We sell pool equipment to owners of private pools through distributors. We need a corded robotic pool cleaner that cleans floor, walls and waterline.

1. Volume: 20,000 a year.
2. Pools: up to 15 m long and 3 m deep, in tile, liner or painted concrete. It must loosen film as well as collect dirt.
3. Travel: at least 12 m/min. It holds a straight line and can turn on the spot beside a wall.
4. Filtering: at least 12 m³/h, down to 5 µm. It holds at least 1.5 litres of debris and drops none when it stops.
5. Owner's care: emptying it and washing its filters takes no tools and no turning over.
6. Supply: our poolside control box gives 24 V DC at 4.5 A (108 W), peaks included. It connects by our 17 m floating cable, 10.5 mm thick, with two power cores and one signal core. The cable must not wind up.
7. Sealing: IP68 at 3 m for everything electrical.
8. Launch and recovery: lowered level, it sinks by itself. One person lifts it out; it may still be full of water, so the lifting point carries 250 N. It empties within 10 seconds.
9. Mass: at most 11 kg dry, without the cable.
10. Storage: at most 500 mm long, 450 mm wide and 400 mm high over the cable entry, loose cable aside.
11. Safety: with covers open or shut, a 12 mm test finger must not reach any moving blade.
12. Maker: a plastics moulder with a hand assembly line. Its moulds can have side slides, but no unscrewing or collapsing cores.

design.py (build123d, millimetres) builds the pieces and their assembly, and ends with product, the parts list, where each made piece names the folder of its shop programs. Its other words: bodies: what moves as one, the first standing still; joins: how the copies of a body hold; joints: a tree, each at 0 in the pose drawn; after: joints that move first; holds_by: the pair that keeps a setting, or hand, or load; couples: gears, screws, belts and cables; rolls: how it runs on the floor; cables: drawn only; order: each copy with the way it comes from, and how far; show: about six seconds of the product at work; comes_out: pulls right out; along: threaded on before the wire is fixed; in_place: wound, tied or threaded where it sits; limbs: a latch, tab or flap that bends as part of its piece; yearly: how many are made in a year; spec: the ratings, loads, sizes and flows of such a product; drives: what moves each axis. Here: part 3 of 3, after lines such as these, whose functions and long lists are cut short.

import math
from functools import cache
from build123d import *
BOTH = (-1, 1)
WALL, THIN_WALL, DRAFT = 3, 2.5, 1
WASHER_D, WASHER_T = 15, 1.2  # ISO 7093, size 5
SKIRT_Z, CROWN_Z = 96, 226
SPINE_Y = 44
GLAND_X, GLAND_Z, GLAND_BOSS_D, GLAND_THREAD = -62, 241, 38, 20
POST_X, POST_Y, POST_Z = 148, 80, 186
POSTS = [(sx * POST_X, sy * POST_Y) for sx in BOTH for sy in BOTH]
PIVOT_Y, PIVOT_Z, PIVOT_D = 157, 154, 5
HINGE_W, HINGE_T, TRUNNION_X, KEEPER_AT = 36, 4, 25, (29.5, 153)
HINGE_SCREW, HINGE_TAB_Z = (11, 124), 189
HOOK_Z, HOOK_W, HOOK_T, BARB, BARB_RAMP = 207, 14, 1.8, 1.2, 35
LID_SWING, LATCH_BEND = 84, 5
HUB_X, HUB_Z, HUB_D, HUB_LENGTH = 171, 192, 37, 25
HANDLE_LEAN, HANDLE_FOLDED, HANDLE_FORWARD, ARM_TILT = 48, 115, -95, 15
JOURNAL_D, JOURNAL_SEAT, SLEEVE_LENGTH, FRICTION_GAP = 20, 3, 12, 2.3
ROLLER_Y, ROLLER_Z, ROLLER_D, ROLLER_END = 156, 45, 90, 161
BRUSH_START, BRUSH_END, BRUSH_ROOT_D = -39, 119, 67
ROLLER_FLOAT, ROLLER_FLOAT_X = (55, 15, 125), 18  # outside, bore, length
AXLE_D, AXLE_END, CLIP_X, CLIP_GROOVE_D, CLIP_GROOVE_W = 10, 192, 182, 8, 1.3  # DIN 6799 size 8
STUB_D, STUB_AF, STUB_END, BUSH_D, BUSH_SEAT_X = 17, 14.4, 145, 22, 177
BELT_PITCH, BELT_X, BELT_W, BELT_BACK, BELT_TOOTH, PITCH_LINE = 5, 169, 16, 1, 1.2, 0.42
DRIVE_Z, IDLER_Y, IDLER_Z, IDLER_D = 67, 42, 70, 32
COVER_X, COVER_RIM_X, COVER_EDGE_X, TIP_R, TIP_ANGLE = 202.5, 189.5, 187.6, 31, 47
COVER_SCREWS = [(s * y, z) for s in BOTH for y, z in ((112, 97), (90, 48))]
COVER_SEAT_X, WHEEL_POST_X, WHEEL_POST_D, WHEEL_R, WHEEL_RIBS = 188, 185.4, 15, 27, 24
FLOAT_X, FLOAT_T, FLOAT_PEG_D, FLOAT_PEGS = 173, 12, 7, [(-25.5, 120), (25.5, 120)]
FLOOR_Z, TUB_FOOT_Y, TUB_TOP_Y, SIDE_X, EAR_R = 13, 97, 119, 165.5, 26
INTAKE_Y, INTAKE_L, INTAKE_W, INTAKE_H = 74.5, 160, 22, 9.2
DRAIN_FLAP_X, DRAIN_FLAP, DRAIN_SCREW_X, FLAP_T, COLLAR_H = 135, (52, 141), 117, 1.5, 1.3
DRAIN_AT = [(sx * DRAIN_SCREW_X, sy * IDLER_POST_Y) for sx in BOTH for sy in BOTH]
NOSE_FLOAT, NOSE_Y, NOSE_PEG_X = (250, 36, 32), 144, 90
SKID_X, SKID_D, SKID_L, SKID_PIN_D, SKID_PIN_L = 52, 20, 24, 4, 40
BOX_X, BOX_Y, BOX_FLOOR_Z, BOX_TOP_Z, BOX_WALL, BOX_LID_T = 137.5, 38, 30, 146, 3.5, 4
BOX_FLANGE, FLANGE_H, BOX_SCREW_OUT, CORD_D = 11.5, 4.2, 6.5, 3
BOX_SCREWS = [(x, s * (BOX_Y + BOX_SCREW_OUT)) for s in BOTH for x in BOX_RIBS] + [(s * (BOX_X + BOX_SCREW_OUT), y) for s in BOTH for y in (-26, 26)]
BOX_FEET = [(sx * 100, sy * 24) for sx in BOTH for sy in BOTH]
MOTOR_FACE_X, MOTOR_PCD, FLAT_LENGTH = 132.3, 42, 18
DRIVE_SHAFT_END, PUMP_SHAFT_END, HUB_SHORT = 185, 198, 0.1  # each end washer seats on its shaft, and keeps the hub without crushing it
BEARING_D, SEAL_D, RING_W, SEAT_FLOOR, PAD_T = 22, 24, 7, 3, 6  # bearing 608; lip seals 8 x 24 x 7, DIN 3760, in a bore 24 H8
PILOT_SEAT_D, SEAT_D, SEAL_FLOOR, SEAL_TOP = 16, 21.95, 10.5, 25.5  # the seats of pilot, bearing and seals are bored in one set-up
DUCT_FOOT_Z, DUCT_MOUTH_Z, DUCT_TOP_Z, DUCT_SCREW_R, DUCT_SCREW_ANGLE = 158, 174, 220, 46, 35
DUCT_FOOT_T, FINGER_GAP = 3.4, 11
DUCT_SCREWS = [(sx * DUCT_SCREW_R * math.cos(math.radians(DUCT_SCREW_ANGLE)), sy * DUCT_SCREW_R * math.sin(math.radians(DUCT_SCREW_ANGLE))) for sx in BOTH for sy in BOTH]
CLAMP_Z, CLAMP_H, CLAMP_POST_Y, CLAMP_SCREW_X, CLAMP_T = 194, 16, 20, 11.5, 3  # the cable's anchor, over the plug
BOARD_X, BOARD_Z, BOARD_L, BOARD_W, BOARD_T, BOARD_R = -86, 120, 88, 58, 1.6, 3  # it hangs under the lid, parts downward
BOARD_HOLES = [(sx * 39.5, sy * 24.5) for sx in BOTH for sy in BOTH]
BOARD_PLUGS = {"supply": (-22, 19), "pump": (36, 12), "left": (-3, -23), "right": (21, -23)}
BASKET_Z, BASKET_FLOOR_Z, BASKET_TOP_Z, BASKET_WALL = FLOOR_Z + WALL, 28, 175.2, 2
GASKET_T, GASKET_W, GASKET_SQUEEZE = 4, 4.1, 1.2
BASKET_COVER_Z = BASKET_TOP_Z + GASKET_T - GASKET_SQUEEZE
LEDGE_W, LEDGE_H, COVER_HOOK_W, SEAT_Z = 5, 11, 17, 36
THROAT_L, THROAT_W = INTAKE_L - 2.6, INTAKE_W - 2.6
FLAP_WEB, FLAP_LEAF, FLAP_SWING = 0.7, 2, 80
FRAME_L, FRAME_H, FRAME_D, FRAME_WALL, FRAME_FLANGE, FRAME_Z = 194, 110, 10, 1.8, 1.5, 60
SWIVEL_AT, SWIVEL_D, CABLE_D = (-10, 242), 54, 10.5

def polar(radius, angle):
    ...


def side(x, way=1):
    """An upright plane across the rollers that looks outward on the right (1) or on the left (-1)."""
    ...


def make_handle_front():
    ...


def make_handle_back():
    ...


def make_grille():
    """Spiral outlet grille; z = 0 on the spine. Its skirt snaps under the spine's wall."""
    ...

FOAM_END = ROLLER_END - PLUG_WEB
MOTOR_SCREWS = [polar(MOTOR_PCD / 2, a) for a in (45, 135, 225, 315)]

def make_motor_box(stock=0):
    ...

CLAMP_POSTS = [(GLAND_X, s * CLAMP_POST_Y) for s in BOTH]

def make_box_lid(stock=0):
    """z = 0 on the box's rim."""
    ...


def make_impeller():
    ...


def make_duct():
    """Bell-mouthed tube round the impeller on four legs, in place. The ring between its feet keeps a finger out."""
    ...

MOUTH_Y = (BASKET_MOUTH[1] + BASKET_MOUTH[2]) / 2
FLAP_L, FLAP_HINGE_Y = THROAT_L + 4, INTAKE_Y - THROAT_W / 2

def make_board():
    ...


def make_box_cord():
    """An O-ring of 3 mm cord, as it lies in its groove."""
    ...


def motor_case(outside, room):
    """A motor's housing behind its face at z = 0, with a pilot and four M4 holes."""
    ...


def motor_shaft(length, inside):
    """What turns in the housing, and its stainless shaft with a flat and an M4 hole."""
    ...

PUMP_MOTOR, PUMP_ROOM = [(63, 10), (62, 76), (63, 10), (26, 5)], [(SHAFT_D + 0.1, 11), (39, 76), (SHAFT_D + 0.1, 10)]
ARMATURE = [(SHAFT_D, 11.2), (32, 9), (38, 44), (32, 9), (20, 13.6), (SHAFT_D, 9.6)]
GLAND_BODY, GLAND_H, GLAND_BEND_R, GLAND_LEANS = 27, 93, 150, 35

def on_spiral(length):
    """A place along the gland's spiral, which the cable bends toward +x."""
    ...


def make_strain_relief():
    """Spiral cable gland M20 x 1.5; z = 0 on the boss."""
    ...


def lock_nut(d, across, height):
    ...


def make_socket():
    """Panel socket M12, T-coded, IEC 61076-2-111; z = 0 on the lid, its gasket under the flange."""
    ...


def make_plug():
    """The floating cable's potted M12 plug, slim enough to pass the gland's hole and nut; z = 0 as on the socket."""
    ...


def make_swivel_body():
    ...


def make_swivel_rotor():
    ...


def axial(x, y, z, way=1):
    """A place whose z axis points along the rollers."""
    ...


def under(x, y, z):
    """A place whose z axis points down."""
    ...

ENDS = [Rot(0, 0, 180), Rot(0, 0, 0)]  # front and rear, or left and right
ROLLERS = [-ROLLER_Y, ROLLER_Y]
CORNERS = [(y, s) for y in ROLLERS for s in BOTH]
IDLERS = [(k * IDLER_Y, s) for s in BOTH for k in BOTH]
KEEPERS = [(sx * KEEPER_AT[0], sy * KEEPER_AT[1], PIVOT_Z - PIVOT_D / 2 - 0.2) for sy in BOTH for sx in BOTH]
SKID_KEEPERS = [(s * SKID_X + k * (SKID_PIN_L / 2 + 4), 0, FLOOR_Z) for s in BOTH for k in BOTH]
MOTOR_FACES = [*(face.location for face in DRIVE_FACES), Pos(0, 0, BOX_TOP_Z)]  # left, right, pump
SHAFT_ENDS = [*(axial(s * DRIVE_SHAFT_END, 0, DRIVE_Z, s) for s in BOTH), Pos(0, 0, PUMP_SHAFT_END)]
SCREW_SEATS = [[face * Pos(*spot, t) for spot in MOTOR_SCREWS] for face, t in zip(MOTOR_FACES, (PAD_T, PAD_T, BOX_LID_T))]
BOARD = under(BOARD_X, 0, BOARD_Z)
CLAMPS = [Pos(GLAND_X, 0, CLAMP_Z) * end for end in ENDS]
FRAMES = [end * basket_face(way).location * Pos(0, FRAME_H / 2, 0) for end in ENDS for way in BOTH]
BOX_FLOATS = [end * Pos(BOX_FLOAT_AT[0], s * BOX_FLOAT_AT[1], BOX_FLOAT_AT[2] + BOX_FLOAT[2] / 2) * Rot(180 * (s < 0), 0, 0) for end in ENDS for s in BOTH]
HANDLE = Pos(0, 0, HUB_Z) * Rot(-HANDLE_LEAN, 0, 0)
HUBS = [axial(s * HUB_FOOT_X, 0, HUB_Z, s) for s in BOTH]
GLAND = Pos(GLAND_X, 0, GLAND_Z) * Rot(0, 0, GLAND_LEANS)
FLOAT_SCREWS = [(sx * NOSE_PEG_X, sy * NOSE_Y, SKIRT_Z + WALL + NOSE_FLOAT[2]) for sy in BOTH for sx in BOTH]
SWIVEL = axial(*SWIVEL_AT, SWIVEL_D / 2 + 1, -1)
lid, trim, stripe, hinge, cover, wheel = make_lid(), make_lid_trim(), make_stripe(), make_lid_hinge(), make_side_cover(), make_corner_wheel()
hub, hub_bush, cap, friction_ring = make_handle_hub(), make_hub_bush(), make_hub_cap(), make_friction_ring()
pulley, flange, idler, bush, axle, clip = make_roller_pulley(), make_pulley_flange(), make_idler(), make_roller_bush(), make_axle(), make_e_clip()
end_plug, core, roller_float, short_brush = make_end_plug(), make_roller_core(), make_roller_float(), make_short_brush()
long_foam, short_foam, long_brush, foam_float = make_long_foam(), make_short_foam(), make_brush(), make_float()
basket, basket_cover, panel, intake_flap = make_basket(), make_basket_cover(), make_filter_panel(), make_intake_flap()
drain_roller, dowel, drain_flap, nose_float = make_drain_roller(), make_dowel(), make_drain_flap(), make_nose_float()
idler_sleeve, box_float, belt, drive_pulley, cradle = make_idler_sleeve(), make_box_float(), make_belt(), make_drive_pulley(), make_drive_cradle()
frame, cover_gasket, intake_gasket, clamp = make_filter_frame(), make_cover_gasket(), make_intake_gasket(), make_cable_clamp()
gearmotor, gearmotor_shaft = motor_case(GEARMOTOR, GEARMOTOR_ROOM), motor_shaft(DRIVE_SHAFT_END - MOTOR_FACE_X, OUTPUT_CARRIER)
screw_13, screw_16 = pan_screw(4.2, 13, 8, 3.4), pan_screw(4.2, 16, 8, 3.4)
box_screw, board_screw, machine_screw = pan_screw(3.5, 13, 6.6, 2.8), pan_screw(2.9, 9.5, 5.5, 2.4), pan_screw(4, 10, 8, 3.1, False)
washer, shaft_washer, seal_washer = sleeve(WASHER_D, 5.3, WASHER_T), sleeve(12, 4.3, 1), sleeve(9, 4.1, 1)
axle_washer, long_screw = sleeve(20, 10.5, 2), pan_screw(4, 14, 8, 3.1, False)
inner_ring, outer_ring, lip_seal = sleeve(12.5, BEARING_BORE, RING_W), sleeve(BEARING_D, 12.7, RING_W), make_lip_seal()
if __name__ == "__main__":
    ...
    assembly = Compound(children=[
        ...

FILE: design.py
        *[end * hinge for end in ENDS],  # Lid hinge
        *[end * under(s * HINGE_SCREW[0], HINGE_SCREW[1], HINGE_TAB_Z - HINGE_T) * screw_13 for end in ENDS for s in BOTH],  # Hinge screw
        *[under(*spot) * washer for spot in KEEPERS],  # Pivot washer
        *[under(*spot) * Pos(0, 0, WASHER_T) * screw_13 for spot in KEEPERS],  # Pivot screw
        *[under(*spot, POST_Z - WALL) * screw_16 for spot in POSTS],  # Shell screw
        Pos(0, 0, CROWN_Z) * make_grille(),  # Grille-1
        GLAND * make_strain_relief(),  # Strain relief-1
        under(GLAND_X, 0, GLAND_Z - WALL) * lock_nut(GLAND_THREAD, 24, 5),  # Gland nut-1
        *[end * cover for end in ENDS],  # Side cover
        *[axial(s * (COVER_EDGE_X + 0.2), y, ROLLER_Z, s) * wheel for y, s in CORNERS],  # Corner wheel
        *[side(FLOAT_X + 2, s).location * foam_float for s in BOTH],  # Float
        *[axial(s * (COVER_SEAT_X + THIN_WALL), y, z, s) * screw_16 for s in BOTH for y, z in COVER_SCREWS],  # Cover screw
        HANDLE * make_handle_front(),  # Handle front-1
        HANDLE * make_handle_back(),  # Handle back-1
        *[place * Rot(0, 0, s * (ARM_TILT - HANDLE_LEAN)) * hub for s, place in zip(BOTH, HUBS)],  # Handle hub
        *[place * hub_bush for place in HUBS],  # Hub bush
        *[place * Pos(0, 0, SLEEVE_LENGTH + FRICTION_GAP / 2) * friction_ring for place in HUBS],  # Friction ring
        *[axial(s * (HUB_X - JOURNAL_SEAT + 3.8), 0, HUB_Z, s) * screw_13 for s in BOTH],  # Hub screw
        *[place * cap for place in HUBS],  # Hub cap
        *[axial(0, y, ROLLER_Z) * axle for y in ROLLERS],  # Axle
        *[axial(s * BUSH_SEAT_X, y, ROLLER_Z, s) * bush for y, s in CORNERS],  # Roller bush
        *[axial(s * BELT_X, y, ROLLER_Z, s) * pulley for y, s in CORNERS],  # Roller pulley
        *[axial(s * (BELT_X + BELT_W + 0.4), y, ROLLER_Z, s) * flange for y, s in CORNERS],  # Pulley flange
        *[axial(s * (CLIP_X + 0.1), y, ROLLER_Z, s) * clip for y, s in CORNERS],  # Axle clip
        *[axial(s * (CLIP_X + 1.2), y, ROLLER_Z, s) * axle_washer for y, s in CORNERS],  # Axle washer
        *[axial(s * ROLLER_END, y, ROLLER_Z, -s) * end_plug for y, s in CORNERS],  # End plug
        *[axial(s * FOAM_END, y, ROLLER_Z, -s) * core for y, s in CORNERS],  # Roller core
        *[axial(s * ROLLER_FLOAT_X, y, ROLLER_Z, s) * roller_float for y, s in CORNERS],  # Roller float
        *[axial(-FOAM_END, y, ROLLER_Z) * long_foam for y in ROLLERS],  # Long foam
        *[axial(BRUSH_END, y, ROLLER_Z) * short_foam for y in ROLLERS],  # Short foam
        *[axial(0, y, ROLLER_Z) * long_brush for y in ROLLERS],  # Brush
        *[axial(0, y, ROLLER_Z, -1) * short_brush for y in ROLLERS],  # Short brush
        *[side(BELT_X, s).location * belt for s in BOTH],  # Drive belt
        *[axial(s * BELT_X, 0, DRIVE_Z, s) * drive_pulley for s in BOTH],  # Drive pulley
        *[end * cradle for end in ENDS],  # Drive cradle
        *[axial(s * BELT_X, y, IDLER_Z, s) * idler for y, s in IDLERS],  # Idler
        *[axial(s * BELT_X, y, IDLER_Z, s) * Rot(0, 0, 180 * (y * s < 0)) * idler_sleeve for y, s in IDLERS],  # Idler sleeve
        *[axial(s * SKID_X, 0, FLOOR_Z + SKID_PIN_D / 2 + 0.05) * drain_roller for s in BOTH],  # Drain roller
        *[axial(s * SKID_X - SKID_PIN_L / 2, 0, FLOOR_Z + SKID_PIN_D / 2 + 0.05) * dowel for s in BOTH],  # Roller pin
        *[under(*spot) * washer for spot in SKID_KEEPERS],  # Pin washer
        *[under(*spot) * Pos(0, 0, WASHER_T) * screw_13 for spot in SKID_KEEPERS],  # Pin screw
        *[end * under(DRAIN_FLAP_X, 0, FLOOR_Z) * drain_flap for end in ENDS],  # Drain flap
        *[under(*spot, FLOOR_Z - COLLAR_H) * washer for spot in DRAIN_AT],  # Flap washer
        *[under(*spot, FLOOR_Z - COLLAR_H - WASHER_T) * screw_13 for spot in DRAIN_AT],  # Flap screw
        *[Pos(0, s * NOSE_Y, SKIRT_Z + WALL) * nose_float for s in BOTH],  # Nose float
        *[place * box_float for place in BOX_FLOATS],  # Box float
        *[Pos(*spot) * washer for spot in FLOAT_SCREWS],  # Float washer
        *[Pos(*spot) * Pos(0, 0, WASHER_T) * screw_13 for spot in FLOAT_SCREWS],  # Float screw
        Pos() * make_motor_box(),  # Motor box-1
        Pos(0, 0, BOX_TOP_Z) * make_box_lid(),  # Box lid-1
        Pos(0, 0, BOX_TOP_Z - 0.77 * CORD_D / 2) * make_box_cord(),  # Box O-ring-1
        *[Pos(*spot, BOX_TOP_Z + BOX_LID_T) * box_screw for spot in BOX_SCREWS],  # Box screw
        *[under(*spot, FLOOR_Z) * screw_16 for spot in BOX_FEET],  # Foot screw
        *[face * gearmotor for face in MOTOR_FACES[:2]],  # Gearmotor
        *[face * gearmotor_shaft for face in MOTOR_FACES[:2]],  # Gearmotor shaft
        MOTOR_FACES[2] * motor_case(PUMP_MOTOR, PUMP_ROOM),  # Pump motor-1
        MOTOR_FACES[2] * motor_shaft(PUMP_SHAFT_END - BOX_TOP_Z, ARMATURE),  # Pump rotor-1
        *[place * seal_washer for seats in SCREW_SEATS for place in seats],  # Sealing washer
        *[place * Pos(0, 0, 1) * long_screw for seats in SCREW_SEATS[:2] for place in seats],  # Gearmotor screw
        *[place * Pos(0, 0, 1) * machine_screw for place in SCREW_SEATS[2]],  # Pump screw
        *[face * Pos(0, 0, SEAT_FLOOR) * outer_ring for face in MOTOR_FACES],  # Bearing outer ring
        *[face * Pos(0, 0, SEAT_FLOOR) * inner_ring for face in MOTOR_FACES],  # Bearing inner ring
        *[face * Pos(0, 0, SEAL_FLOOR + k * RING_W) * lip_seal for face in MOTOR_FACES for k in (0, 1)],  # Lip seal
        *[place * shaft_washer for place in SHAFT_ENDS],  # Shaft washer
        *[place * Pos(0, 0, 1) * machine_screw for place in SHAFT_ENDS],  # Shaft screw
        Pos(0, 0, PUMP_SHAFT_END - FLAT_LENGTH) * make_impeller(),  # Impeller-1
        Pos() * make_duct(),  # Duct-1
        *[Pos(*spot, DUCT_FOOT_Z + DUCT_FOOT_T) * screw_13 for spot in DUCT_SCREWS],  # Duct screw
        BOARD * make_board(),  # Control board-1
        *[BOARD * Pos(*spot, BOARD_T) * board_screw for spot in BOARD_HOLES],  # Board screw

        Pos(GLAND_X, 0, BOX_TOP_Z + BOX_LID_T) * make_socket(),  # Socket-1
        under(GLAND_X, 0, BOX_TOP_Z) * lock_nut(16, 20, 4),  # Socket nut-1
        Pos(GLAND_X, 0, BOX_TOP_Z + BOX_LID_T) * make_plug(),  # Plug-1
        *[place * clamp for place in CLAMPS],  # Cable clamp
        *[place * Pos(-CLAMP_SCREW_X, CLAMP_T, CLAMP_H / 2) * Rot(-90, 0, 0) * box_screw for place in CLAMPS],  # Clamp screw
        *[Pos(*spot, CLAMP_Z + CLAMP_T) * screw_13 for spot in CLAMP_POSTS],  # Anchor screw
        *[end * basket for end in ENDS],  # Basket
        *[end * basket_cover for end in ENDS],  # Basket cover
        *[end * Pos(0, MOUTH_Y, BASKET_COVER_Z - GASKET_T) * cover_gasket for end in ENDS],  # Cover gasket
        *[end * Pos(0, INTAKE_Y, BASKET_FLOOR_Z - GASKET_T) * intake_gasket for end in ENDS],  # Intake gasket
        *[place * frame for place in FRAMES],  # Filter frame
        *[place * Pos(0, 0, FRAME_FLANGE) * panel for place in FRAMES],  # Filter panel
        *[end * Pos(0, FLAP_HINGE_Y, SEAT_Z) * intake_flap for end in ENDS],  # Intake flap
        SWIVEL * make_swivel_body(),  # Swivel body-1
        SWIVEL * make_swivel_rotor(),  # Swivel rotor-1
    ])


def copies(name, *numbers):
    return [f"{name}-{n}" for n in numbers]


def made(name, material, finish, **more):
    return {name: {"folder": name.lower().replace(" ", "_"), "material": material, "finish": finish, **more}}


def thread(male, d, pitch, start, end, at=(0, 0)):
    return {"male": male, "d": d, "pitch": pitch, "from": [*at, start], "to": [*at, end]}


def stainless(bought, *names):
    return {name: {"bought": bought, "material": "stainless steel 316", "finish": "stainless steel"} for name in names}


def put(names, way, travel):
    return {"put": [names] if isinstance(names, str) else names, "from": way, "travel": travel}


def group(name, first, *steps):
    return {"group": name, "steps": [{"put": [first]}, *steps]}


def hinge_joint(name, on, at, axis=(1, 0, 0), **more):
    return {"name": name, "type": "hinge", "on": on, "moves": name, "at": list(at), "axis": list(axis), **more}


def lead(d, colour, *points):
    return {"d": d, "finish": colour, "through": [["frame", list(at), list(way)] for at, way in points]}


def plug_at(name, along=0, across=0):
    return tuple((BOARD * Pos(BOARD_PLUGS[name][0] + along, BOARD_PLUGS[name][1] + across, BOARD_T)).position)


NAVY, PALE, BLACK, WHITE = "#141d36 plastic", "#b4c3d3 plastic", "#151517 plastic", "#e8e6de plastic"
UP, DOWN, RIGHT, LEFT = [0, 0, 1], [0, 0, -1], [1, 0, 0], [-1, 0, 0]
WAYS = {-1: LEFT, 1: RIGHT}
GEARMOTOR_NAME = "DC gear motor 24 V 20 W, 30:1, 100 rpm, 2 N m, with Hall encoder and hard-chromed shaft"
PUMP_MOTOR_NAME = "DC motor 63ZYT 24 V 60 W, 2800 rpm, 0.2 N m, with thermal cut-out and hard-chromed shaft"
SWIVEL_NAME = "floating cable swivel with three slip rings, 24 V 5 A, IP68, foam-filled housing"
MOTOR_THREADS = [thread(False, 4, 0.7, 0, -8, spot) for spot in MOTOR_SCREWS]
FRONT_REAR = (("front", 1, -1), ("rear", 2, 1))
LEFT_RIGHT = (("left", 1, -1), ("right", 2, 1))
HALVES = [(f"{end} {hand} roller", 2 * n - (s < 0), n, s) for end, n, _ in FRONT_REAR for hand, _, s in LEFT_RIGHT]
BRUSHES, FOAMS = {-1: "Short brush", 1: "Brush"}, {-1: "Long foam", 1: "Short foam"}
SHAFTS, WALLS = ["Gearmotor shaft-1", "Gearmotor shaft-2", "Pump rotor-1"], ["Motor box-1", "Motor box-1", "Box lid-1"]


def seal_steps(n, way, screws):
    """A motor is screwed fast. Its bearing slips over the shaft and is pressed home by the outer ring alone; the seals follow, with grease between them."""
    return [put(copies("Sealing washer", *range(4 * n - 3, 4 * n + 1)), way, 40), put(screws, way, 40),
            put([f"Bearing outer ring-{n}", f"Bearing inner ring-{n}"], way, 60), put(f"Lip seal-{2 * n - 1}", way, 60), put(f"Lip seal-{2 * n}", way, 60)]


def roller_steps(name, k, n, s):
    """One half of a roller is dressed, and goes in from the end of the robot."""
    return [group(name, f"Roller core-{k}", put(f"Roller float-{k}", WAYS[s], 150), put(f"End plug-{k}", WAYS[s], 30), put(f"{FOAMS[s]}-{n}", WAYS[-s], 170), put(f"{BRUSHES[s]}-{n}", WAYS[-s], 130)),
            put("@" + name, [0, 2 * n - 3, 0], 120),
            group(name + " pulley", f"Roller pulley-{k}", put(f"Pulley flange-{k}", WAYS[s], 15)), put(f"@{name} pulley", WAYS[s], 60)]


def basket_steps(end, n, _):
    """The filter frames drop in, and lift out again once the cover is off."""
    filters = [step for k in (2 * n - 1, 2 * n) for step in (group(f"filter {k}", f"Filter frame-{k}", put(f"Filter panel-{k}", list(FRAMES[k - 1].z_axis.direction), 20)), put(f"@filter {k}", UP, 130))]
    return [group(f"{end} basket", f"Basket-{n}", put(f"Intake gasket-{n}", DOWN, 20), put(f"Intake flap-{n}", UP, 160), *filters,
                  group(f"{end} basket cover", f"Basket cover-{n}", put(f"Cover gasket-{n}", DOWN, 25)), put(f"@{end} basket cover", UP, 25)),
            put(f"@{end} basket", UP, 200)]


product = {
    "name": "Robotic pool cleaner",
    "yearly": 20000,
    "pieces": {
        **made("Chassis", "ABS", NAVY), **made("Shell", "ABS", NAVY), **made("Stripe", "ABS", PALE), **made("Lid", "ABS", PALE),
        **made("Lid trim", "ABS", NAVY), **made("Lid hinge", "acetal (POM)", BLACK), **made("Grille", "PP", BLACK),
        **made("Side cover", "ABS", NAVY), **made("Corner wheel", "acetal (POM)", BLACK), **made("Float", "foam", "white foam"),
        **made("Handle front", "ABS", NAVY), **made("Handle back", "ABS", NAVY), **made("Handle hub", "ABS", NAVY),
        **made("Hub bush", "acetal (POM)", WHITE), **made("Hub cap", "PP", PALE),
        **made("Axle", "stainless steel 316", "stainless steel"), **made("Roller bush", "HDPE", BLACK),
        **made("Roller pulley", "acetal (POM)", BLACK), **made("Pulley flange", "acetal (POM)", BLACK),
        **made("Drive pulley", "stainless steel 316", "stainless steel"), **made("Idler", "acetal (POM)", WHITE), **made("Idler sleeve", "HDPE", BLACK),
        **made("End plug", "ABS", BLACK), **made("Roller core", "ABS", BLACK), **made("Roller float", "foam", "white foam"), **made("Drive cradle", "ABS", NAVY),
        **made("Long foam", "foam", "#69696c foam"), **made("Short foam", "foam", "#69696c foam"),  # open-cell PVA, and the floats closed-cell PE
        **made("Brush", "TPE", "#131314 rubber"), **made("Short brush", "TPE", "#131314 rubber"),
        **made("Drain roller", "acetal (POM)", WHITE), **made("Drain flap", "silicone", "black rubber"), **made("Nose float", "foam", "white foam"), **made("Box float", "foam", "white foam"),
        **made("Motor box", "PBT-GF30", BLACK), **made("Box lid", "PBT-GF30", BLACK), **made("Impeller", "PP-GF30", "#e6d9a8 plastic"),
        **made("Cable clamp", "PBT-GF30", BLACK), **made("Duct", "ABS", BLACK), **made("Control board", "FR4", "green"),
        **made("Basket", "ABS", WHITE), **made("Basket cover", "ABS", WHITE), **made("Intake flap", "rubber EPDM", "black rubber"), **made("Filter frame", "ABS", BLACK),
        **made("Cover gasket", "foam", "black foam"), **made("Intake gasket", "foam", "black foam"),  # self-adhesive EPDM sponge
        **made("Filter panel", "felt", "white felt"),  # pleated polyester nonwoven, 5 microns
        **stainless("TAPPING 4.2x13", "Hinge screw", "Pivot screw", "Hub screw", "Anchor screw", "Pin screw", "Flap screw", "Float screw", "Duct screw"),
        **stainless("TAPPING 4.2x16", "Shell screw", "Cover screw", "Foot screw"), **stainless("TAPPING 3.5x13", "Box screw", "Clamp screw"),
        **stainless("TAPPING 2.9x9.5", "Board screw"), **stainless("ISO7045 M4x10", "Pump screw", "Shaft screw"), **stainless("ISO7045 M4x14", "Gearmotor screw"),  # the M4 screws have a locking patch
        **stainless("large washer ISO 7093, 5.3 x 15 x 1.2", "Pivot washer", "Pin washer", "Flap washer", "Float washer"),
        **stainless("large washer ISO 7093, 4.3 x 12 x 1", "Shaft washer"), **stainless("bonded sealing washer M4, stainless and EPDM", "Sealing washer"),
        **stainless("DIN6799 8", "Axle clip"), **stainless("ISO7089 M10", "Axle washer"), **stainless("ISO2338 4x40", "Roller pin"),
        "Bearing outer ring": {"bought": "BEARING 608"}, "Bearing inner ring": {"bought": "BEARING 608"},
        "Lip seal": {"bought": "twin-lip shaft seal DIN 3760 AS 8 x 24 x 7, NBR, stainless 316 spring", "material": "rubber NBR", "finish": "black rubber", "grams": 4},
        "Friction ring": {"bought": "ORING 20x3", "material": "rubber EPDM"},
        "Box O-ring": {"bought": "O-ring 215 x 3, EPDM", "material": "rubber EPDM", "finish": "black rubber"},
        "Drive belt": {"bought": "toothed belt 16 T5-875, polyurethane with aramid cords", "material": "TPU", "finish": "#19191b rubber", "grams": 35},
        "Gearmotor": {"bought": GEARMOTOR_NAME, "material": "steel", "finish": "zinc steel", "grams": 950, "threads": MOTOR_THREADS},
        "Gearmotor shaft": {"bought": GEARMOTOR_NAME, "material": "stainless steel 316", "finish": "stainless steel", "grams": 100, "threads": [thread(False, 4, 0.7, DRIVE_SHAFT_END - MOTOR_FACE_X, DRIVE_SHAFT_END - MOTOR_FACE_X - 11)]},
        "Pump motor": {"bought": PUMP_MOTOR_NAME, "material": "steel", "finish": "black paint", "grams": 900, "threads": MOTOR_THREADS},
        "Pump rotor": {"bought": PUMP_MOTOR_NAME, "material": "stainless steel 316", "finish": "stainless steel", "grams": 400, "threads": [thread(False, 4, 0.7, PUMP_SHAFT_END - BOX_TOP_Z, PUMP_SHAFT_END - BOX_TOP_Z - 11)]},
        "Strain relief": {"bought": "spiral cable gland M20 x 1.5, nylon, IP68", "material": "PA6", "finish": BLACK, "threads": [thread(True, GLAND_THREAD, 1.5, 0, -11)]},
        "Gland nut": {"bought": "gland lock nut M20 x 1.5, nylon", "material": "PA6", "finish": BLACK, "threads": [thread(False, GLAND_THREAD, 1.5, 0, 5)]},
        "Socket": {"bought": "panel socket M12, T-coded, 12 A, IP68, M16 x 1.5, with gasket", "material": "PA6", "finish": BLACK, "threads": [thread(True, 16, 1.5, 0, -14), thread(True, 12, 1, 3, 13)]},
        "Socket nut": {"bought": "lock nut M16 x 1.5, nylon", "material": "PA6", "finish": BLACK, "threads": [thread(False, 16, 1.5, 0, 4)]},
        "Plug": {"bought": "cable plug M12, T-coded, 12 A, IP68, potted on the floating cable", "material": "PA6", "finish": WHITE, "threads": [thread(False, 12, 1, 4, 13)]},
        "Swivel body": {"bought": SWIVEL_NAME, "material": "acetal (POM)", "finish": "grey plastic", "grams": 70},
        "Swivel rotor": {"bought": SWIVEL_NAME, "material": "acetal (POM)", "finish": "grey plastic", "grams": 50},
    },
    "bodies": {
        "frame": ["Chassis-1"],
        **{f"{hand} drive": [f"{p}-{n}" for p in ("Gearmotor shaft", "Drive pulley", "Shaft washer", "Shaft screw", "Bearing inner ring")] for hand, n, _ in LEFT_RIGHT},
        "pump": ["Pump rotor-1", "Impeller-1", "Shaft washer-3", "Shaft screw-3", "Bearing inner ring-3"],
        **{name: [f"{p}-{k}" for p in ("Roller pulley", "Pulley flange", "End plug", "Roller core", "Roller float")] + [f"{FOAMS[s]}-{n}", f"{BRUSHES[s]}-{n}"] for name, k, n, s in HALVES},
        "handle": ["Handle front-1", "Handle back-1", "Handle hub-1", "Handle hub-2"],
        **{f"{end} lid": [f"Lid-{n}", f"Lid trim-{n}", f"Lid hinge-{n}", *copies("Hinge screw", 2 * n - 1, 2 * n)] for end, n, _ in FRONT_REAR},
        **{f"{end} basket": [f"{p}-{n}" for p in ("Basket", "Basket cover", "Cover gasket", "Intake gasket", "Intake flap")] + [f"{p}-{k}" for p in ("Filter frame", "Filter panel") for k in (2 * n - 1, 2 * n)] for end, n, _ in FRONT_REAR},
        **{f"idler {k}": [f"Idler-{k}"] for k in range(1, 5)},
        **{f"corner wheel {k}": [f"Corner wheel-{k}"] for k in range(1, 5)},
        **{f"drain roller {k}": [f"Drain roller-{k}"] for k in (1, 2)},
        "swivel": ["Swivel rotor-1"],
    },
    "joins": [
        *[join for n in (1, 2) for join in (
            [f"Stripe-{n}", "Shell-1", "glue"], [f"Lid trim-{n}", f"Lid-{n}", "glue"], [f"Float-{n}", f"Side cover-{n}", "press"],  # stripes and trims are bonded along their length; the pegs locate them
            [f"Handle hub-{n}", "Handle front-1", "weld"], [f"Handle hub-{n}", "Handle back-1", "weld"], [f"Hub cap-{n}", f"Hub bush-{n}", "snap"],
            [f"Basket cover-{n}", f"Basket-{n}", "snap"], [f"Intake flap-{n}", f"Basket-{n}", "glue"], [f"Cover gasket-{n}", f"Basket cover-{n}", "glue"], [f"Intake gasket-{n}", f"Basket-{n}", "glue"])],
        *[join for _, k, n, s in HALVES for join in (
            [f"End plug-{k}", f"Roller core-{k}", "glue"], *[[part, f"Roller core-{k}", "press"] for part in (f"Roller float-{k}", f"{FOAMS[s]}-{n}", f"{BRUSHES[s]}-{n}")],
            [f"Pulley flange-{k}", f"Roller pulley-{k}", "weld"], [f"Roller bush-{k}", "Chassis-1", "press"])],
        *[join for k in range(1, 5) for join in ([f"Filter panel-{k}", f"Filter frame-{k}", "glue"], [f"Box float-{k}", "Chassis-1", "press"])],
        *[[part, wall, "press"] for n, wall in enumerate(WALLS, 1) for part in (f"Bearing outer ring-{n}", *copies("Lip seal", 2 * n - 1, 2 * n))],
        *[[f"Bearing inner ring-{n}", shaft, "glue"] for n, shaft in enumerate(SHAFTS, 1)],  # slip fits with a medium-strength retaining compound, kept off the seals' track
        ["Handle front-1", "Handle back-1", "weld"], ["Grille-1", "Shell-1", "snap"],
    ],
    "joints": [
        *[hinge_joint(f"{hand} drive", "frame", (s * MOTOR_FACE_X, 0, DRIVE_Z)) for hand, _, s in LEFT_RIGHT],
        hinge_joint("pump", "frame", (0, 0, BOX_TOP_Z), UP),
        *[hinge_joint(name, "frame", (s * BUSH_SEAT_X, ROLLERS[n - 1], ROLLER_Z)) for name, _, n, s in HALVES],
        hinge_joint("handle", "frame", (0, 0, HUB_Z), LEFT, range=[HANDLE_FORWARD - HANDLE_LEAN, HANDLE_FOLDED - HANDLE_LEAN], holds_by=["Friction ring-2", "Handle hub-2"]),
        *[hinge_joint(f"{end} lid", "frame", (0, s * PIVOT_Y, PIVOT_Z), (-s, 0, 0), range=[0, LID_SWING], after={f"{end} latch": LATCH_BEND}, holds_by=[f"Lid-{n}", "Shell-1"]) for end, n, s in FRONT_REAR],  # no finger works the latch: its ramp bends it as the lid is lifted
        *[{"name": f"{end} basket", "type": "slide", "on": "frame", "moves": f"{end} basket", "at": [0, s * INTAKE_Y, BASKET_Z], "axis": UP, "range": [0, 230], "comes_out": True, "holds_by": "hand", "after": {f"{end} lid": LID_SWING}} for end, _, s in FRONT_REAR],
        *[hinge_joint(f"idler {k}", "frame", (s * BELT_X, y, IDLER_Z)) for k, (y, s) in enumerate(IDLERS, 1)],
        *[hinge_joint(f"corner wheel {k}", "frame", (s * AXLE_END, y, ROLLER_Z)) for k, (y, s) in enumerate(CORNERS, 1)],
        *[hinge_joint(f"drain roller {k}", "frame", (s * SKID_X, 0, FLOOR_Z + SKID_PIN_D / 2 + 0.05)) for k, s in enumerate(BOTH, 1)],
        hinge_joint("swivel", "frame", SWIVEL.position),
    ],
    "limbs": [{"name": f"{end} latch", "of": f"Lid-{n}", "box": [[-HOOK_W / 2 - 1, SPINE_Y - 3, HOOK_Z - 7], [HOOK_W / 2 + 1, SPINE_Y + 4, CROWN_Z - 4]], "at": [0, s * (SPINE_Y + 1.5), CROWN_Z - 3], "axis": WAYS[s], "range": [0, LATCH_BEND]} for end, n, s in FRONT_REAR]
    + [{"name": f"{end} flap", "of": f"Intake flap-{n}", "box": [[-FLAP_L, 0, -1], [FLAP_L, 2 * THROAT_W, 2 * FLAP_LEAF]], "at": [0, s * FLAP_HINGE_Y, SEAT_Z + FLAP_WEB / 2], "axis": WAYS[s], "range": [0, FLAP_SWING]} for end, n, s in FRONT_REAR],
    "couples": [couple for hand, n, s in LEFT_RIGHT for couple in (
        *[{"follows": name, "drive": f"{hand} drive", "between": [f"Roller pulley-{k}", f"Drive pulley-{n}"], "belt": f"Drive belt-{n}"} for name, k, _, way in HALVES if way == s],
        *[{"follows": f"idler {k}", "drive": f"{hand} drive", "between": [f"Idler-{k}", f"Drive pulley-{n}"], "belt": f"Drive belt-{n}", "crossed": True} for k in (2 * n - 1, 2 * n)])],
    "rolls": {"along": [0, -1, 0], "wheels": [[name, f"{FOAMS[s]}-{n}"] for name, _, n, s in HALVES], "driven_by": "front right roller"},  # the brushes roll on the floor too
    "drives": [
        *[{"joint": f"{hand} drive", "by": [f"Gearmotor-{n}", f"Gearmotor shaft-{n}"], "rated": 0.8, "peak": 0.9, "speed": 600} for hand, n, _ in LEFT_RIGHT],  # what the bridge's limit of 0.5 A gives, and what it gives when 10% high
        {"joint": "pump", "by": ["Pump motor-1", "Pump rotor-1"], "rated": 0.2, "peak": 0.2, "speed": 16800},  # held to its rated 3 A
    ],
    # One rail: 24 V DC, 4.5 A from the poolside control box, by the floating cable and its 5 A swivel to the plug, the socket, J1 and a 5 A fuse.
    # Pump motor: low-side switch Q1 on J3, with gate driver U7; comparator U6 turns it off for 35 us at 3 A through the shunt, at start and when jammed too.
    # Gearmotors with their Hall encoders: bridges U2 (left, on J2) and U5 (right, on J4), each limited to 0.5 A.
    # The board makes 3.3 V, 30 mA for controller, gyroscope and encoders. All peaks together, with each limit 10% high: 1.1 x (3 + 0.5 + 0.5) + 0.03 = 4.43 A.
    # The third core carries commands and replies at 24 V; U6 reads it at 12 V, far from the 1.4 V that the return core drops.
    # The control box's on/off button cuts the rail, and with it all drives.
    "cables": [
        lead(CABLE_D, "#a9abb2 rubber", ((GLAND_X, 0, BOX_TOP_Z + 34), UP), *[(place.position, place.z_axis.direction) for place in (GLAND * on_spiral(length) for length in (0, GLAND_H - GLAND_BODY))],
             ((0, 37, 360), (0.9, 0.42, -0.05)), ((78, 64, 318), (0.7, 0.33, -0.65)), ((128, 112, 240), (0.45, 0.55, -0.7)), ((160, 180, 150), (0.1, 0.5, -0.85)), ((120, 228, 52), (-0.7, 0.2, -0.7)), ((SWIVEL_AT[0] + 40, SWIVEL_AT[1], SWIVEL_D / 2 + 1), LEFT)),
        # Socket and pump motor hang on the lid with the board, and are plugged in on the bench.
        *[lead(2, colour, ((GLAND_X + polar(4, a)[0], polar(4, a)[1], BOX_TOP_Z - 13), DOWN), ((GLAND_X - 14, polar(4, a)[1] - 3, BOARD_Z + 4), (-1, -0.3, 0)), ((x, -24, BOARD_Z + 5), (0, -1, 0)),
               ((x, -31.4, BOARD_Z - 2), DOWN), ((x, -31.4, BOARD_Z - 17), DOWN), ((x, -25.2, BOARD_Z - 23), (0, 1, 0)), ((x, y, z - 15), UP), ((x, y, z), UP))
          for colour, a, shift in (("red plastic", 0, 4), ("black plastic", 120, 0), ("yellow plastic", 240, -4)) for x, y, z in [plug_at("supply", shift)]],
        *[lead(2, colour, ((-21, -22, 66 + shift), LEFT), ((-32, -22 - shift, 80), (-0.4, 0.2, 1)), ((x, y, z - 15), UP), ((x, y, z), UP)) for colour, shift in (("red plastic", 2), ("black plastic", -2)) for x, y, z in [plug_at("pump", 0, shift)]],
        # The gearmotors' six-core leads have loops, and are plugged in while the lid lies upside down beside the box.
        lead(4, "grey plastic", ((-42, 13, DRIVE_Z - 13), (-0.4, 0.7, -0.6)), ((-66, 28, 46), LEFT), ((-100, 28.5, 47), LEFT), ((-119, 29.5, DRIVE_Z), UP), ((-104, 26, 87), RIGHT), ((*plug_at("left")[:2], BOARD_Z - 17), UP), (plug_at("left"), UP)),
        lead(4, "grey plastic", ((42, 13, DRIVE_Z - 13), (-0.5, 0.6, -0.6)), ((10, 24, 38), LEFT), ((-104, 26, 38), LEFT), ((-125, 29.5, DRIVE_Z), UP), ((-107, 30, 92), RIGHT), ((-80, 29, 90), RIGHT), ((*plug_at("right")[:2], BOARD_Z - 15), UP), (plug_at("right"), UP)),
    ],
    "order": [
        {"put": ["Chassis-1"]},
        put(copies("Roller bush", 1, 3), LEFT, 30), put(copies("Roller bush", 2, 4), RIGHT, 30),
        put(copies("Drain flap", 1, 2), DOWN, 20), put(copies("Flap washer", 1, 2, 3, 4), DOWN, 20), put(copies("Flap screw", 1, 2, 3, 4), DOWN, 20),
        *[step for n in (1, 2) for step in (group(f"drain roller {n}", f"Drain roller-{n}", put(f"Roller pin-{n}", RIGHT, 45)), put(f"@drain roller {n}", DOWN, 30))],
        put(copies("Pin washer", 1, 2, 3, 4), DOWN, 20), put(copies("Pin screw", 1, 2, 3, 4), DOWN, 20),
        put(copies("Nose float", 1, 2), UP, 100), put(copies("Float washer", 1, 2, 3, 4), UP, 70), put(copies("Float screw", 1, 2, 3, 4), UP, 80),
        put(copies("Box float", 1, 2, 3, 4), UP, 150),
        group("motor unit", "Motor box-1",
              *[step for _, n, s in LEFT_RIGHT for step in ({"put": [f"Gearmotor-{n}", f"Gearmotor shaft-{n}"], "path": [[-s * 58, 0, 0], [0, 0, 130]]}, *seal_steps(n, WAYS[s], copies("Gearmotor screw", *range(4 * n - 3, 4 * n + 1))))],
              put("Box O-ring-1", UP, 15),
              group("pump", "Box lid-1", put(["Pump motor-1", "Pump rotor-1"], DOWN, 70), *seal_steps(3, UP, copies("Pump screw", 1, 2, 3, 4)), put("Socket-1", UP, 30), put("Socket nut-1", DOWN, 30),
                    put("Control board-1", DOWN, 90), put(copies("Board screw", 1, 2, 3, 4), DOWN, 90)),
              put("@pump", UP, 120), put(copies("Box screw", *range(1, len(BOX_SCREWS) + 1)), UP, 30),
              put("Impeller-1", UP, 30), put("Shaft washer-3", UP, 15), put("Shaft screw-3", UP, 20), put("Duct-1", UP, 60), put(copies("Duct screw", 1, 2, 3, 4), UP, 80),
              *[put(f"Drive cradle-{n}", WAYS[s], 45) for _, n, s in LEFT_RIGHT]),
        put("@motor unit", UP, 195), put(copies("Foot screw", 1, 2, 3, 4), DOWN, 25),
        # The cable comes with gland and plug on it. The plug passes the shell's hole and the lock nut, and is screwed and anchored while the shell
        # lies beside, on the 1.2 m up to the swivel. The shell slides down the cable, and the gland's cap is tightened last; for service it is loosened first.
        put("Plug-1", UP, 50), *[put(f"Cable clamp-{n}", [0, s, 0], 30) for _, n, s in FRONT_REAR], *[put(f"Clamp screw-{n}", [0, s, 0], 20) for _, n, s in FRONT_REAR], put(copies("Anchor screw", 1, 2), UP, 30),
        *[step for end in FRONT_REAR for step in basket_steps(*end)],
        group("shell", "Shell-1", put(copies("Stripe", 1, 2), UP, 100), put("Strain relief-1", UP, 25), put("Gland nut-1", DOWN, 30), put("Grille-1", UP, 20),
              *[step for end, n, s in FRONT_REAR for step in (group(f"{end} lid", f"Lid-{n}", put(f"Lid trim-{n}", UP, 25)), put(f"@{end} lid", [0, 0.6 * s, 0.8], 90))],
              put(copies("Lid hinge", 1, 2), DOWN, 110), put(copies("Hinge screw", 1, 2, 3, 4), DOWN, 100),
              put(copies("Pivot washer", 1, 2, 3, 4), DOWN, 70), put(copies("Pivot screw", 1, 2, 3, 4), DOWN, 70)),
        put("@shell", UP, 150), put(copies("Shell screw", 1, 2, 3, 4), DOWN, 200),
        *[step for k in (1, 0, 2, 3) for step in roller_steps(*HALVES[k])],
        put(copies("Axle", 1, 2), RIGHT, 400),
        *[{"put": [f"Axle clip-{k}"], "path": [[0, -s * 14, 0], [s * 20, 0, 0]]} for k, (_, s) in enumerate(CORNERS, 1)],
        put(copies("Axle washer", 1, 3), LEFT, 20), put(copies("Axle washer", 2, 4), RIGHT, 20),
        *[put(f"{name}-{n}", WAYS[s], 30) for _, n, s in LEFT_RIGHT for name in ("Drive pulley", "Shaft washer", "Shaft screw")],
        *[{"put": [belt], "in_place": "wound"} for belt in copies("Drive belt", 1, 2)],  # with the idlers off, 875 of belt pass both flanges, which need 864
        *[put(copies(name, 2 + s, 3 + s), WAYS[s], 30) for s in BOTH for name in ("Idler", "Idler sleeve")],
        *[step for n, s in enumerate(BOTH, 1) for step in (
            group(f"cover {n}", f"Side cover-{n}", put(copies("Corner wheel", n, n + 2), WAYS[-s], 30), put(f"Float-{n}", WAYS[-s], 30)),
            put(f"@cover {n}", WAYS[s], 50), put(copies("Cover screw", *range(4 * n - 3, 4 * n + 1)), WAYS[s], 30))],
        group("handle", "Handle back-1", put(copies("Handle hub", 1, 2), [0, -polar(1, HANDLE_LEAN)[0], polar(1, HANDLE_LEAN)[1]], 50), put("Handle front-1", [0, -polar(1, HANDLE_LEAN)[0], polar(1, HANDLE_LEAN)[1]], 50)),
        put("@handle", UP, 200),
        *[put(f"{name}-{n}", WAYS[s], 40) for n, s in enumerate(BOTH, 1) for name in ("Friction ring", "Hub bush", "Hub screw", "Hub cap")],
        put(["Swivel body-1", "Swivel rotor-1"], UP, 50),
    ],
    "show": [
        {"move": {"handle": HANDLE_FOLDED - HANDLE_LEAN, "pump": 720, "front flap": FLAP_SWING, "rear flap": FLAP_SWING}, "seconds": 0.8},
        {"move": {"left drive": 720, "right drive": 720, "pump": 2880}, "seconds": 1.4, "steady": True},
        {"move": {"left drive": 1080, "right drive": 360, "pump": 3960}, "seconds": 0.8, "steady": True},
        {"move": {"left drive": 720, "right drive": 0, "pump": 5040}, "seconds": 0.8, "steady": True},
        {"move": {"handle": 0, "front flap": 0, "rear flap": 0, "front latch": LATCH_BEND}, "seconds": 0.6},
        {"move": {"front lid": LID_SWING}, "seconds": 0.8},
        {"move": {"front basket": 150}, "seconds": 0.8},
    ],
    # The handle lifts the robot out of the pool, full of water.
    "spec": {"grams": 9500, "volts": 24, "watts": 108, "ip": 68, "loads": [{"on": "Handle front-1", "newtons": 250, "way": [0, *polar(1, 90 - HANDLE_LEAN)], "at": [0, polar(237, 90 - HANDLE_LEAN)[0], HUB_Z + polar(237, 90 - HANDLE_LEAN)[1]]}]},
}
